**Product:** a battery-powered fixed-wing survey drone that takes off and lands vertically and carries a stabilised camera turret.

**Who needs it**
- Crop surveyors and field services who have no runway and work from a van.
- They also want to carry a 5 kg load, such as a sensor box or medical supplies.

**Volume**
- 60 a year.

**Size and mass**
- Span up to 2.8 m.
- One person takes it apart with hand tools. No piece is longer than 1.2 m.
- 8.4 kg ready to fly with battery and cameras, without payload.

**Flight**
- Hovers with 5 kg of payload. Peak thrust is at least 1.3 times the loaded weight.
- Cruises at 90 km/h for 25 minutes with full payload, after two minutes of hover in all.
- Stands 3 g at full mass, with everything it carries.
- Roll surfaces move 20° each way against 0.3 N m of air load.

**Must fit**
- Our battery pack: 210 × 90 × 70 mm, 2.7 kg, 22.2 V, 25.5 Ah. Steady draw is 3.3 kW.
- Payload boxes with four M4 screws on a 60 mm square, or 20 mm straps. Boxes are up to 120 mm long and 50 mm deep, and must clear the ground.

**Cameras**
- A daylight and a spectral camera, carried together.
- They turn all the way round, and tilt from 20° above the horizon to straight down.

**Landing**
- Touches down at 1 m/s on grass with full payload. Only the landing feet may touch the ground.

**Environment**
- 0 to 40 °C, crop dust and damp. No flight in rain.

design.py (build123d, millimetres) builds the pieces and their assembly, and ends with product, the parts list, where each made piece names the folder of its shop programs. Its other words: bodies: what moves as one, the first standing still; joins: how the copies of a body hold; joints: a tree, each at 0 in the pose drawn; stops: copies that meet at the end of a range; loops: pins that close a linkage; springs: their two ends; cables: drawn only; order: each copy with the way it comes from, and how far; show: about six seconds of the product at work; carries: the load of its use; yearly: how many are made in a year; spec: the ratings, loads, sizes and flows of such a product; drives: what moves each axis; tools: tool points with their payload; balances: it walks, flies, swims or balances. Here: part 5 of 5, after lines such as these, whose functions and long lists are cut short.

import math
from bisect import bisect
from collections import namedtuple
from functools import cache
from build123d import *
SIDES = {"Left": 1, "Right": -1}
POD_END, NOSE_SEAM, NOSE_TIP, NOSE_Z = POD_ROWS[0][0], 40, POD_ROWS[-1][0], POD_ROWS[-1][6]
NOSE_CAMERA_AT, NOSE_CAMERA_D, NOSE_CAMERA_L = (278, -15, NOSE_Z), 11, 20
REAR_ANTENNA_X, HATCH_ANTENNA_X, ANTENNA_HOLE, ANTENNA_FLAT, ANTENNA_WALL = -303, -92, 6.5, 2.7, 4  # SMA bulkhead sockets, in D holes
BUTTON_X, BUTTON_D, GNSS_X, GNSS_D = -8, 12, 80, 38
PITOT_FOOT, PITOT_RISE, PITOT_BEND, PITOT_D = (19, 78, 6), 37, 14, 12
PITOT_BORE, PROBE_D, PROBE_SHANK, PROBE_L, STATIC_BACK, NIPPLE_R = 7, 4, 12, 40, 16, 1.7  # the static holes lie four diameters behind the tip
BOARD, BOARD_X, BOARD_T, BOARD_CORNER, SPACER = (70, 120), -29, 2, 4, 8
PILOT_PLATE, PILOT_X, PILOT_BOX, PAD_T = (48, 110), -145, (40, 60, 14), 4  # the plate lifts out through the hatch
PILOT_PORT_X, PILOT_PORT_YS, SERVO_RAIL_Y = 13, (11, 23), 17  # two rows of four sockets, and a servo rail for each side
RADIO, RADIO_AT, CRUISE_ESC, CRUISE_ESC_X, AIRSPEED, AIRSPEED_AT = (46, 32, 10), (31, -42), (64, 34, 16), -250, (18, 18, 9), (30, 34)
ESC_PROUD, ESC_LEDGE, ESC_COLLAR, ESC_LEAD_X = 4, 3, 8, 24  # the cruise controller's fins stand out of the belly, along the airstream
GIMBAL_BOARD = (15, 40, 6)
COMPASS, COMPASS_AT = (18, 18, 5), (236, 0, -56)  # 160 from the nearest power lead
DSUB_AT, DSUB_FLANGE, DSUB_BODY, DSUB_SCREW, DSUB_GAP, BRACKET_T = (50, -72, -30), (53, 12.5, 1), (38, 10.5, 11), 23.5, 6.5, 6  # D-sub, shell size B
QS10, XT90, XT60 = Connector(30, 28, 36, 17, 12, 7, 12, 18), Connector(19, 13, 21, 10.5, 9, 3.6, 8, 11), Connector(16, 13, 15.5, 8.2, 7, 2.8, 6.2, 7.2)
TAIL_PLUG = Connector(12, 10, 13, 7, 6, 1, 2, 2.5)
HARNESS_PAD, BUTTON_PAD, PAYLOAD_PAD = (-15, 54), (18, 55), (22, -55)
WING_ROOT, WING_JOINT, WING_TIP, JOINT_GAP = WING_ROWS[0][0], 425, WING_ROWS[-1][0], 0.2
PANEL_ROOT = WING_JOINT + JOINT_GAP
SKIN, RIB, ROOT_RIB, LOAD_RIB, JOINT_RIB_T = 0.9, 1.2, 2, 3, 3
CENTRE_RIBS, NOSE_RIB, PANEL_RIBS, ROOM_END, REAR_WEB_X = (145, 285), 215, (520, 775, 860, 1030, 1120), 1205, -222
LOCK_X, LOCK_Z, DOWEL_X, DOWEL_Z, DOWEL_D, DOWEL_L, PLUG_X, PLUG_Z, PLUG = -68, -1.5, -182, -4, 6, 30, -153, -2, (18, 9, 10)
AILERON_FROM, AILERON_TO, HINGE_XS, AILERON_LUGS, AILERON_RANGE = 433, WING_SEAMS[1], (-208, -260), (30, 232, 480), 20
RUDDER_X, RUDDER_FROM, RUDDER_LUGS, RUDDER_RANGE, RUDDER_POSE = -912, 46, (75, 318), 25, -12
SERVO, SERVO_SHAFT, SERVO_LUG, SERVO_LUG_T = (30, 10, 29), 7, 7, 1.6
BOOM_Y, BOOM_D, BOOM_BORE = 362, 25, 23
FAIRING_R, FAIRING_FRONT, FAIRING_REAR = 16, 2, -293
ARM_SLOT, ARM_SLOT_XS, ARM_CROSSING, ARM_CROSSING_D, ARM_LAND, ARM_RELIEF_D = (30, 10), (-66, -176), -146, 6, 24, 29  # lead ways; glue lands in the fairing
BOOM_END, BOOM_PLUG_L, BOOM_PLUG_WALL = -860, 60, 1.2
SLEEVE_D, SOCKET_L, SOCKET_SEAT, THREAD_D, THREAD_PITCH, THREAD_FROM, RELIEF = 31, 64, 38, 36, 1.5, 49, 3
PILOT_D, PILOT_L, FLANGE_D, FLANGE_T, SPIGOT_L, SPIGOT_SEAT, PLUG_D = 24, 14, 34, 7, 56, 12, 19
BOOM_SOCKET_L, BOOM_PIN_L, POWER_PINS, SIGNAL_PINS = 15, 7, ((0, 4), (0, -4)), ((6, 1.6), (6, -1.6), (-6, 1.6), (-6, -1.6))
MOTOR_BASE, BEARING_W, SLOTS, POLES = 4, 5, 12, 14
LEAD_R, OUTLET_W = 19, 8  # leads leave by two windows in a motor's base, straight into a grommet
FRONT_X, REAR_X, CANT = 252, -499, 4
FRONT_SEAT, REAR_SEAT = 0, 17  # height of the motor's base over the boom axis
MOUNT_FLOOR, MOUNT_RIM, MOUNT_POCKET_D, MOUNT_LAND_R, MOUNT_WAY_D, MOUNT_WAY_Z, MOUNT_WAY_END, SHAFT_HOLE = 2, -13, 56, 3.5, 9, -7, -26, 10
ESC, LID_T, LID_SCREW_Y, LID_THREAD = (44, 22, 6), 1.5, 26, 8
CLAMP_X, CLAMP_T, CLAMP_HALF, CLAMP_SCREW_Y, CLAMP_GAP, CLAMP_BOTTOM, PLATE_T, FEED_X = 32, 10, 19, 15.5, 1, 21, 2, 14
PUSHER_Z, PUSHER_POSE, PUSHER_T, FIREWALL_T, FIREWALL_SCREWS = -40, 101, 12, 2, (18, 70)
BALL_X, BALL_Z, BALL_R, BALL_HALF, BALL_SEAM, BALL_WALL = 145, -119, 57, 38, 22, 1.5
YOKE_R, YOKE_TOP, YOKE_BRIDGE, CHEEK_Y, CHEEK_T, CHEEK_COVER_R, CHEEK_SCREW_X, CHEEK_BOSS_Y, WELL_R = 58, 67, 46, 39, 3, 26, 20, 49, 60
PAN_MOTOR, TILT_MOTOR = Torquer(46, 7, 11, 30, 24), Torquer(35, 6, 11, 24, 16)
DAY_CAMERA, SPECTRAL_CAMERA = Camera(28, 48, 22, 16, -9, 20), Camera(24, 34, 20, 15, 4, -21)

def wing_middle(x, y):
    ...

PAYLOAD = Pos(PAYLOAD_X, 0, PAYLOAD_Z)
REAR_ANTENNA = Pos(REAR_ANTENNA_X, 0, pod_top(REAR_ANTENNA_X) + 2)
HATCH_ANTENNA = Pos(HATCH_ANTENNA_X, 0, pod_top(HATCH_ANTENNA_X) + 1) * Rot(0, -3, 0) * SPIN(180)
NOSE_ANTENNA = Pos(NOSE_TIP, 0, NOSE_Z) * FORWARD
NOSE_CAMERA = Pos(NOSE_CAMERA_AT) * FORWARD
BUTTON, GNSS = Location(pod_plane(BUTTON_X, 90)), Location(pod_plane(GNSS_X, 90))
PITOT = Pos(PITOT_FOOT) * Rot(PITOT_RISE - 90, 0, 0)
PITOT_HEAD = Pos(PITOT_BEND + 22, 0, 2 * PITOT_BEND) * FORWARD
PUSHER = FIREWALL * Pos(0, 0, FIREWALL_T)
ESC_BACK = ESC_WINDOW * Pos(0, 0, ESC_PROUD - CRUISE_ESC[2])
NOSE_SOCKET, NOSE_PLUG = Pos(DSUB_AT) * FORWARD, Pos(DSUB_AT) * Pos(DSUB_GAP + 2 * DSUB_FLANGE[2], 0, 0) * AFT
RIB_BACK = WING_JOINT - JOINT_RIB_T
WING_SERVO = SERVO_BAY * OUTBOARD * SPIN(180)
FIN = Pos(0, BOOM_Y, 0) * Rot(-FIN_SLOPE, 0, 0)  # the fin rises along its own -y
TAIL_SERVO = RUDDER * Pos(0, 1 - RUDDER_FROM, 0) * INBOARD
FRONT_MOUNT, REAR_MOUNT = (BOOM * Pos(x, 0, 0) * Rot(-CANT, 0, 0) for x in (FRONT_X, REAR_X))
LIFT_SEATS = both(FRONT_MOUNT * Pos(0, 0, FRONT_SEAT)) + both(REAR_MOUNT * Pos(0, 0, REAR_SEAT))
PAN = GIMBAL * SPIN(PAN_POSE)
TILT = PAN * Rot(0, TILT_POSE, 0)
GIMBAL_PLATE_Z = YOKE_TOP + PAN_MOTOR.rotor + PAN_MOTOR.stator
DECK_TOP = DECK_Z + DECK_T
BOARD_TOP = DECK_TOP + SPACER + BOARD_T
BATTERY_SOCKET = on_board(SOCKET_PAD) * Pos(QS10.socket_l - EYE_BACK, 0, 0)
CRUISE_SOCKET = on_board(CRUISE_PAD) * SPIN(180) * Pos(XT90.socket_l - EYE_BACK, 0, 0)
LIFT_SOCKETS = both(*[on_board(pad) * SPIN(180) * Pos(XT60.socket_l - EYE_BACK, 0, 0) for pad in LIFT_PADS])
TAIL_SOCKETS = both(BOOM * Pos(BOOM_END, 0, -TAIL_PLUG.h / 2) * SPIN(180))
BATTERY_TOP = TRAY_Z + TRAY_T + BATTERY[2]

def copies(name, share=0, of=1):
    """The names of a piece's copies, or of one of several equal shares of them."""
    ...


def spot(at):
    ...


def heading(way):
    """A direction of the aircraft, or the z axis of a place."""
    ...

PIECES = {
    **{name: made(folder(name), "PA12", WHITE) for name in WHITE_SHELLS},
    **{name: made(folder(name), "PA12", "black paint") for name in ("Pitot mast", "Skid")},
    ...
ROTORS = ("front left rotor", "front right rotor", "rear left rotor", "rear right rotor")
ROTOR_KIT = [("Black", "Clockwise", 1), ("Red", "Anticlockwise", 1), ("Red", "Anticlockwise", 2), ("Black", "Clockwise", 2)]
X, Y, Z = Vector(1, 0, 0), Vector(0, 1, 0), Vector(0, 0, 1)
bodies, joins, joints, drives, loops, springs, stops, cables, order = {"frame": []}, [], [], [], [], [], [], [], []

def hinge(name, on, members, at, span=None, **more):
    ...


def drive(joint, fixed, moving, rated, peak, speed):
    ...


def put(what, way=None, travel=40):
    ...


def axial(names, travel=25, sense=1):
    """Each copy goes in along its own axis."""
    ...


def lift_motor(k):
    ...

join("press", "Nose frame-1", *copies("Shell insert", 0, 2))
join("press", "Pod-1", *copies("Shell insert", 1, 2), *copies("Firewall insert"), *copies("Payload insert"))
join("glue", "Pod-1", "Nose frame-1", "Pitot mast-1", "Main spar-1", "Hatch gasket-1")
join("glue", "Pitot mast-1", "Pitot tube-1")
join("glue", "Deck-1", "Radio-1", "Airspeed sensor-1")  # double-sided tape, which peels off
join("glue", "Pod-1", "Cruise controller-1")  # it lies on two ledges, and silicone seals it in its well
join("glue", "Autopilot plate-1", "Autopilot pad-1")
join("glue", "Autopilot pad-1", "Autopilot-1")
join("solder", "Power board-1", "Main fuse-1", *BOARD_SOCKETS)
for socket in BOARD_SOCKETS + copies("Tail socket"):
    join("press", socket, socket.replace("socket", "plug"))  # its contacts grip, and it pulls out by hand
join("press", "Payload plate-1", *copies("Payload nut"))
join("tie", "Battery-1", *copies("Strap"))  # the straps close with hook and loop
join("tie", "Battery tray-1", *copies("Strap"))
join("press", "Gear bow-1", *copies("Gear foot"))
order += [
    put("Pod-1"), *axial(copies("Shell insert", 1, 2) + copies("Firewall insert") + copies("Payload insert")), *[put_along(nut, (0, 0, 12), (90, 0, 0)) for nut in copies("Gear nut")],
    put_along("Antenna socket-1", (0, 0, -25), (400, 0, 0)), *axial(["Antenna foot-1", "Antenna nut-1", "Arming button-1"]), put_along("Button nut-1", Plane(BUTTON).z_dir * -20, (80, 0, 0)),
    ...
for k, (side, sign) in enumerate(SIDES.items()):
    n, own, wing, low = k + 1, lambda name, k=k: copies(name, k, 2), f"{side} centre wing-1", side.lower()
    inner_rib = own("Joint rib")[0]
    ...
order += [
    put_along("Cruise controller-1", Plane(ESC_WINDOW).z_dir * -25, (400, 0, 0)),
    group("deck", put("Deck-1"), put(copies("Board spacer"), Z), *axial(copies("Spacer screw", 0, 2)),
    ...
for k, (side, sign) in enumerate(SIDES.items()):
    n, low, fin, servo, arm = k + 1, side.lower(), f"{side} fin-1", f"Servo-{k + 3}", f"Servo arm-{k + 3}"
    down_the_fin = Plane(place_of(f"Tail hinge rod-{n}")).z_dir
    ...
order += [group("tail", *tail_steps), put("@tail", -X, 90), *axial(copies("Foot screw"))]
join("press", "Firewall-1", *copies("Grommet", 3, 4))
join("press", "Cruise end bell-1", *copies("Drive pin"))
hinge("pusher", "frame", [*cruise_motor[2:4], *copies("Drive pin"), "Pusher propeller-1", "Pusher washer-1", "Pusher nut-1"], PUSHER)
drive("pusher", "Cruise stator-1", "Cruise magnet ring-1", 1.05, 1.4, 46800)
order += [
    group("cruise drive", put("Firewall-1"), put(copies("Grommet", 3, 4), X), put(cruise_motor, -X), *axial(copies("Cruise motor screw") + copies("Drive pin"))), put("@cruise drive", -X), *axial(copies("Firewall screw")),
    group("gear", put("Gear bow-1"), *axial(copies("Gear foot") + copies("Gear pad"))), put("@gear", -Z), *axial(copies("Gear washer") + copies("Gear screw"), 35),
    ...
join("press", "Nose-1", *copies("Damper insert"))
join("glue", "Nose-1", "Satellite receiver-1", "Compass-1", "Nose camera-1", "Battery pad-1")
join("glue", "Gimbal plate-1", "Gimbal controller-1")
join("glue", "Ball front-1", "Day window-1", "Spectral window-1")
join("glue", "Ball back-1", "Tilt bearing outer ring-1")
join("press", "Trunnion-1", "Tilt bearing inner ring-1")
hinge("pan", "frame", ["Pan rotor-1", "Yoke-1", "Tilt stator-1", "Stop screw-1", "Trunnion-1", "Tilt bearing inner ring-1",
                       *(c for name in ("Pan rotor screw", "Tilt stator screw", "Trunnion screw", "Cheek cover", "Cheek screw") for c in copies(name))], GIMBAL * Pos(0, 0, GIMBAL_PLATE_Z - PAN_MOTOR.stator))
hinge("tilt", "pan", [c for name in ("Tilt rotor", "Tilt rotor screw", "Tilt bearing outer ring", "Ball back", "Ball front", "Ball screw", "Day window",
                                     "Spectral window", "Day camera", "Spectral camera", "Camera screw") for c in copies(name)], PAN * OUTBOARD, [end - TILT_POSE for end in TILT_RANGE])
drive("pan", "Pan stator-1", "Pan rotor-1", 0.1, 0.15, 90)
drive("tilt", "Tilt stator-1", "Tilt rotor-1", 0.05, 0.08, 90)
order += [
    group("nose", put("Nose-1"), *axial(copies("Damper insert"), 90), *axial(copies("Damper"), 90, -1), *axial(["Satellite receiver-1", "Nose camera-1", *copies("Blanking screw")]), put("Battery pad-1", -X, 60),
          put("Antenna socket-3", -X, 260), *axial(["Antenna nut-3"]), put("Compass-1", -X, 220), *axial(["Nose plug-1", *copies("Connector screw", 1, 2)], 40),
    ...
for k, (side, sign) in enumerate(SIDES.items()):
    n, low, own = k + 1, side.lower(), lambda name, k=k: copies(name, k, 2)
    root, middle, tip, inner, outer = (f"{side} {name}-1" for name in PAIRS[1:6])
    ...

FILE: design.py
# ---- propellers
# Each lift rotor gives 45 N at its rated 800 W and 6,300 rpm, and 55 N at its peak of 1,100 W and 7,000 rpm, which it still reaches on 19 V.
# With leads and 5 kg of payload the aircraft weighs 146 N: it hovers at 73 % of the rating, and the peak is 1.5 times its weight
for k, (name, (colour, hand, n)) in enumerate(zip(ROTORS, ROTOR_KIT)):
    stack = [f"{colour} hub-{n}", f"{hand} propeller-{n}", f"{colour} hub cap-{n}", *copies("Propeller screw", k, 4)]
    hinge(name, "frame", lift_motor(k)[2:4] + stack, LIFT_SEATS[k])
    drive(name, f"Lift stator-{k + 1}", f"Lift magnet ring-{k + 1}", 1.02, 1.25, 42000)
    order += axial(stack, 40)
order += [put(f"Pusher {name}-1", -X) for name in ("propeller", "washer", "nut")]

# ---- leads
# Supply rails, all from the 22.2 V 25.5 Ah battery through its anti-spark plug and a 6 AWG pair to the power board:
#   22.2 V, 150 A steady and 240 A for seconds, to which the autopilot holds it by the board's current sensor: through the 175 A main fuse to five branch fuses
#   22.2 V, 4 x 26 A in a loaded hover, 49 A peak, 60 A fuses: 12 AWG pair with the throttle wire through wing and boom to each 60 A lift controller, three phases on to its motor
#   22.2 V, 45 A, 62 A peak, 80 A fuse: 10 AWG pair with the throttle wire to the 80 A cruise controller, three phases on to the pusher, and its parking sensor's lead back
# The regulators are fed ahead of the main fuse, each by a fuse of its own, so that a failed drive leaves controls and radio alive:
#   6 V, two 5 A regulators: by the harness to the autopilot's left and right servo rail, each with an aileron and a ruddervator, 1.6 A each at stall;
#     the ailerons' leads pass the wing plugs, the tail's the boom and tail plugs
#   5 V, 3 A regulator: the harness to the autopilot, which feeds the air data sensor and, through the nose plug, satellite receiver, compass and nose camera
#   12 V, 3 A regulator: the radio; through the nose plug the gimbal controller, which drives both gimbal motors, reads their encoders and feeds the cameras through the slip ring
# The harness also carries the five throttle signals to the board. The nose plug also carries the autopilot's commands to the gimbal, the video to the radio, and one antenna.
# The latching arming button's normally closed contact is wired to the gates of the board's main switch, with no software between: while it stands out, drives and all rails are dead,
# so battery, nose and propellers are fitted cold, and one press from outside cuts everything. The motors' outputs also wait for a radio command.

def lead(cores, points, body="frame", last_body=None):
    """Cores, as colour and diameter, bundled from corner to corner; each corner is rounded to a little over three diameters."""
    points = [at.position if isinstance(at, Location) else Vector(at) for at in points]
    ways = [(b - a).normalized() for a, b in zip(points, points[1:])]
    thickest = max(d for _, d in cores)
    spread = thickest / 2 / math.sin(math.pi / len(cores)) if len(cores) > 1 else 0
    for number, (colour, d) in enumerate(cores):
        aside = (Plane((0, 0, 0), z_dir=ways[0]).x_dir * spread).rotate(Axis((0, 0, 0), ways[0]), 360 * number / len(cores))
        through = [(points[0] + aside, ways[0])]
        for corner, before, after in zip(points[1:], ways, ways[1:]):
            angle = before.get_angle(after)
            reach = max((3.2 * thickest + spread) * math.tan(math.radians(angle) / 2), 1.5)
            through.append((corner - before * reach + aside, before))
            aside = aside.rotate(Axis((0, 0, 0), before.cross(after)), angle) if angle > 0.01 else aside
            through.append((corner + after * reach + aside, after))
        through.append((points[-1] + aside, ways[-1]))
        holders = [body] * (len(through) - 1) + [last_body or body]
        cables.append({"d": d, "finish": f"{colour} rubber", "through": [[holder, spot(at), heading(way)] for holder, (at, way) in zip(holders, through)]})


def lead_pair(cores, points):
    for sign in SIDES.values():
        lead(cores, [(p.X, sign * p.Y, p.Z) for p in (at.position if isinstance(at, Location) else Vector(at) for at in points)])


def off_board(pad, height):
    """The first two corners of a lead that rises from the power board."""
    return [(BOARD_X + pad[0], pad[1], z) for z in (BOARD_TOP, height)]


three_core = lambda d: [("brown", d), ("red", d), ("orange", d)]
LIFT_FEED, CRUISE_FEED = ([("red", d), ("black", d), ("white", 1)] for d in (3.6, 4.6))
LIFT_PHASES, CRUISE_PHASES, PAYLOAD_FEED = [("black", 2.8)] * 3, [("black", 3.2)] * 3, [("red", 1.4), ("black", 1.4)]
SERVO_LEAD, SENSOR_LEAD, GIMBAL_LEAD, HARNESS, COAX, HOSES = three_core(1.2), three_core(1), three_core(0.8), [("black", 4.5)], [("grey", 2)], [("white", 3)] * 2
off_plug = lambda at, kind, run: [at * Pos(kind.plug_l + x, 0, kind.h / 2) for x in (0, run)]
port = lambda row, y, height: [(PILOT_X + row * PILOT_PORT_X, y, z) for z in (height, DECK_TOP + PAD_T + PILOT_BOX[2] - 3)]
off_radio = lambda x, y, height: [(RADIO_AT[0] + x, RADIO_AT[1] + y, z) for z in (DECK_TOP + RADIO[2], height)]
to_nose = lambda z, start=20: [(start, DSUB_AT[1], 8), (start, DSUB_AT[1], DSUB_AT[2] + z), (DSUB_AT[0] - DSUB_BODY[2], DSUB_AT[1], DSUB_AT[2] + z)]
in_nose = lambda z: [(NOSE_PLUG.position.X + DSUB_BODY[2] + run, DSUB_AT[1], DSUB_AT[2] + z) for run in (0, 12)]
SOCKET_X, PLUG_BACK = (FAIRING_REAR - SOCKET_L + PILOT_L + run for run in (BOOM_SOCKET_L + 0.5, -BOOM_SOCKET_L))
(NEAR_PORT, FAR_PORT), (FRONT_SLOT, REAR_SLOT), WINDING_Z = PILOT_PORT_YS, ARM_SLOT_XS, MOTOR_BASE + 1
# Battery
for colour, side in (("red", 1), ("black", -1)):
    face, corner = (at.position + Y * side * QS10.pitch / 2 for at in off_plug(BATTERY_SOCKET, QS10, 26))
    lead([(colour, 7.2)], [face, corner, (corner.X, corner.Y, BATTERY_TOP)])
# Lift drives
lead_pair(LIFT_FEED, [*off_plug(LIFT_SOCKETS[0], XT60, 16.5), (-95, 63, 10), (-77, 90, 2), (-68, 145, 2), (FRONT_SLOT, 285, 1), (FRONT_SLOT, BOOM_Y, 0), (FRONT_X - 100, BOOM_Y, 0),
                      *[FRONT_MOUNT * Pos(x, 0, MOUNT_WAY_Z) for x in (-60, -26)], FRONT_MOUNT * Pos(1 - ESC[0] / 2, 0, MOUNT_RIM + ESC[2] - 2)])
lead_pair(LIFT_PHASES, [FRONT_MOUNT * Pos(LEAD_R, 0, z) for z in (MOUNT_RIM + ESC[2], FRONT_SEAT + WINDING_Z)])
lead_pair(LIFT_FEED, [*off_plug(LIFT_SOCKETS[1], XT60, 8), (-108, 30, 19), (-135, 44, 17), (-164, 66, 0), (-170, 145, -3), (REAR_SLOT, 285, -3), (REAR_SLOT, BOOM_Y, 0), (SOCKET_X, BOOM_Y, -2)])
lead_pair(LIFT_FEED, [(PLUG_BACK, BOOM_Y, -2), *[(REAR_X + FEED_X, BOOM_Y, z) for z in (3, ESC[2] - CLAMP_BOTTOM)]])
lead_pair(LIFT_PHASES, [REAR_MOUNT * Pos(0, y, z) for y, z in ((1 - ESC[1] / 2, ESC[2] / 2 - CLAMP_BOTTOM + 1), (-LEAD_R, -8), (-LEAD_R, REAR_SEAT + WINDING_Z))])
# Cruise drive
lead(CRUISE_FEED, [*off_plug(CRUISE_SOCKET, XT90, 7.5), (-108, 0, 20), (-188, 0, 20), ESC_BACK * Pos(ESC_LEAD_X, 0, 0)])
for cores, y in ((CRUISE_PHASES, LEAD_R), (SENSOR_LEAD, -LEAD_R)):
    lead(cores, [ESC_BACK * Pos(-ESC_LEAD_X, y / 2, 0), (-260, y, PUSHER_Z), PUSHER * Pos(0, y, WINDING_Z)])
# Servos
lead_pair(SERVO_LEAD, [*port(0, SERVO_RAIL_Y + 4, 13)[::-1], (-142, 40, 11), (-143, 66, 2), (-150, 145, 1), (-150, 285, 0), (ARM_CROSSING, 335, 0), (ARM_CROSSING, 385, 0), (PLUG_X, 402, PLUG_Z), (PLUG_X, RIB_BACK - PLUG[2], PLUG_Z)])
lead_pair(SERVO_LEAD, [(PLUG_X, PANEL_ROOT + JOINT_RIB_T + PLUG[2], PLUG_Z), (PLUG_X, 455, PLUG_Z), wing_middle(-172, PANEL_RIBS[0]), WING_SERVO * Pos(8, 0, -SERVO[2] - 15), WING_SERVO * Pos(8, 0, -SERVO[2])])
lead_pair(SERVO_LEAD, [*port(0, SERVO_RAIL_Y - 4, 16)[::-1], (-151, 32, 14), (-149, 56, 0), (-157, 145, 1), (-160, 285, 1), (REAR_SLOT + 9, 335, 1), (REAR_SLOT + 9, BOOM_Y + 4, 2), (-200, BOOM_Y + 2, 6), (SOCKET_X, BOOM_Y, 6)])
lead_pair(SERVO_LEAD, [(PLUG_BACK, BOOM_Y + 6, 3), (REAR_X, BOOM_Y + 7, 3), (BOOM_END + BOOM_PLUG_L, BOOM_Y, 2), (BOOM_END + TAIL_PLUG.socket_l, BOOM_Y, 0)])
# Folded twice in the foot, the tail servo's lead lets its plug come out ahead of the foot to be pushed home by hand
fold = [FIN * Pos(BOOM_END - back, y, z) for back, y, z in ((24, 5.4, 0), (54, 5.4, 0), (54, -2.7, 4.7), (12, -2.7, 4.7), (12, -2.7, -4.7), (28, -2.7, -4.7))]
lead_pair(SERVO_LEAD, [*off_plug(TAIL_SOCKETS[0], TAIL_PLUG, 4), *fold, FIN * Pos(RUDDER_X + 13, -3, 0), FIN * TAIL_SERVO * Pos(13, 0, -SERVO[2])])
# Avionics
lead(HARNESS, [*off_board(HARNESS_PAD, 18), (-95, 34, 26), *port(1, FAR_PORT, 26)])
lead(SENSOR_LEAD, [*off_board(BUTTON_PAD, 19), BUTTON * Pos(0, 16, -13), BUTTON * Pos(0, BUTTON_D / 2, -13)])
lead(SENSOR_LEAD, [(*AIRSPEED_AT, DECK_TOP + AIRSPEED[2]), (*AIRSPEED_AT, 19), (-95, NEAR_PORT, 22), *port(1, NEAR_PORT, 22)])
lead(HOSES, [PITOT * PITOT_HEAD * Pos(0, 0, -PROBE_SHANK - 3), PITOT * Pos(0, 0, 2 * PITOT_BEND), PITOT * Pos(0, 0, -16), (AIRSPEED_AT[0], 50, -6), (AIRSPEED_AT[0], AIRSPEED_AT[1] + AIRSPEED[1] / 2, -6)])
lead(PAYLOAD_FEED, [*off_board(PAYLOAD_PAD, 6), *off_radio(-19, -6, 6)[::-1]])
lead(SENSOR_LEAD, [*off_radio(-19, 12, 19), (-95, -NEAR_PORT, 22), *port(1, -NEAR_PORT, 22)])
lead(SENSOR_LEAD, [*port(1, -FAR_PORT, 25)[::-1], (-100, -22, 25), (14, -38, 20), *to_nose(14, 30)])
lead(SENSOR_LEAD, [*port(-1, -FAR_PORT, 22)[::-1], (-120, -28, 26), (10, -42, 20), *to_nose(7, 25)])
lead(SENSOR_LEAD, [*off_radio(-14, -12, 8), *to_nose(-7, 15)])
SMA = Pos(3.25, 0, -ANTENNA_WALL - 5)
lead(COAX, [*off_radio(-13, 10, 23), (-110, -16, 27), (-150, -16, 25), (-238, -20, 8), (-280, -16, -7), REAR_ANTENNA * SMA * Pos(14, 0, 0), REAR_ANTENNA * SMA])
lead(COAX, [*off_radio(-7, 10, 26), (-110, -19, 30), (-150, -19, 29), (-150, 0, 29), HATCH_ANTENNA * SMA * Pos(22, 0, 0), HATCH_ANTENNA * SMA])  # its loop lets the hatch lift
lead(COAX, [*off_radio(-20, -13, 8), *to_nose(-14, 9)])
# Nose
lead(COAX, [*in_nose(-14), (120, -56, -30), (190, -48, -30), (240, 0, NOSE_Z), NOSE_ANTENNA * Pos(0, 0, -ANTENNA_WALL - 8)])
lead(SENSOR_LEAD, [*in_nose(14), (88, -50, 6), GNSS * Pos(0, 0, -22), GNSS * Pos(0, 0, -14)])
lead(SENSOR_LEAD, [*in_nose(14), (120, -54, -22), (190, -46, -24), (COMPASS_AT[0] - 18, 0, COMPASS_AT[2] + 3), (COMPASS_AT[0] - COMPASS[0] / 2, 0, COMPASS_AT[2] + 3)])
lead(SENSOR_LEAD, [*in_nose(-7), (120, -56, -26), (190, -47, -27), *[NOSE_CAMERA * Pos(0, 0, -NOSE_CAMERA_L - run) for run in (12, 0)]])
# Gimbal
PLATE_TOP = BALL_Z + GIMBAL_PLATE_Z + PLATE_T
lead(PAYLOAD_FEED, [*off_board((PAYLOAD_PAD[0] - 5, PAYLOAD_PAD[1]), 11), *to_nose(0, 20)])
for cores, z, y in ((PAYLOAD_FEED, 0, -2), (SENSOR_LEAD, 7, 6), (SENSOR_LEAD, -7, -10)):  # supply, commands, video
    lead(cores, [*in_nose(z), (96, y, PLATE_TOP + 3), (BALL_X - 28 - GIMBAL_BOARD[0] / 2, y, PLATE_TOP + 3)])
lead(SENSOR_LEAD, [(BALL_X - 28, 0, PLATE_TOP + GIMBAL_BOARD[2]), (BALL_X - 28, 0, PLATE_TOP + 17), (BALL_X, 0, PLATE_TOP + 17), (BALL_X, 0, PLATE_TOP - PLATE_T)])
down_cheek = lambda sign: [PAN * Pos(0, sign * y, z) for y, z in ((PAN_MOTOR.d / 2, YOKE_TOP + 5), (52, YOKE_TOP + 5), (53, 0))]
lead(GIMBAL_LEAD, [*down_cheek(1), PAN * Pos(0, CHEEK_Y, 0)], "pan")
lead(GIMBAL_LEAD, [*down_cheek(-1), TILT * Pos(0, DAY_CAMERA.y, 0), TILT * Pos(0, DAY_CAMERA.y, DAY_CAMERA.z - DAY_CAMERA.side / 2)], "pan", "tilt")
lead(GIMBAL_LEAD, [TILT * Pos(-5, 0, camera.z - math.copysign(camera.side / 2, camera.z)) for camera in (DAY_CAMERA, SPECTRAL_CAMERA)], "tilt")

SPINS = {name: 1 if hand == "Anticlockwise" else -1 for name, (_, hand, _) in zip(ROTORS, ROTOR_KIT)}
lift = lambda turns: {name: 360 * turns * way for name, way in SPINS.items()}
product = {
    "name": "Twin-boom VTOL survey drone", "yearly": 60, "balances": True,
    "pieces": PIECES, "bodies": bodies, "joins": joins, "joints": joints, "loops": loops, "stops": stops, "springs": springs,
    "drives": drives, "cables": cables, "order": order,
    "tools": [{"on": "Ball front-1", "at": spot(TILT), "payload_kg": 0}, {"on": "Payload plate-1", "at": spot(PAYLOAD * Pos(0, 0, -PLATE_T)), "payload_kg": 5}],
    "carries": [{"on": ["Payload plate-1"], "newtons": 49}],
    "show": [
        {"move": {"left aileron servo": 22, "right aileron servo": -26, "left ruddervator": 35, "right ruddervator": 35}, "seconds": 0.7},
        {"move": {"left aileron servo": -16, "right aileron servo": 12, "left ruddervator": -12, "right ruddervator": -12}, "seconds": 0.7},
        {"move": {**lift(3.2), "left aileron servo": 3, "right aileron servo": -7, "left ruddervator": 12, "right ruddervator": 12}, "seconds": 1.4, "steady": True},
        {"move": {**lift(7.4), "pusher": 1080, "tilt": 40, "pan": 25}, "seconds": 1.4, "steady": True},
        {"move": {**lift(9), "pusher": 2440, "tilt": 80, "pan": 110, "left aileron servo": 13, "right aileron servo": -17}, "seconds": 1.1, "steady": True},
        {"move": {"pusher": 3960, "tilt": 20, "pan": 20, "left aileron servo": 0, "right aileron servo": 0}, "seconds": 1.1, "steady": True},
    ],
    "spec": {"size": [None, 2 * WING_TIP, None], "grams": 8400, "volts": 22.2, "watts": 3300,
             "work": [{"drive": f"{side} aileron servo", "by": "motor", "out": f"{side} aileron", "travel": 2 * AILERON_RANGE, "newtons": 300, "rated": 350} for side in ("left", "right")]},
}
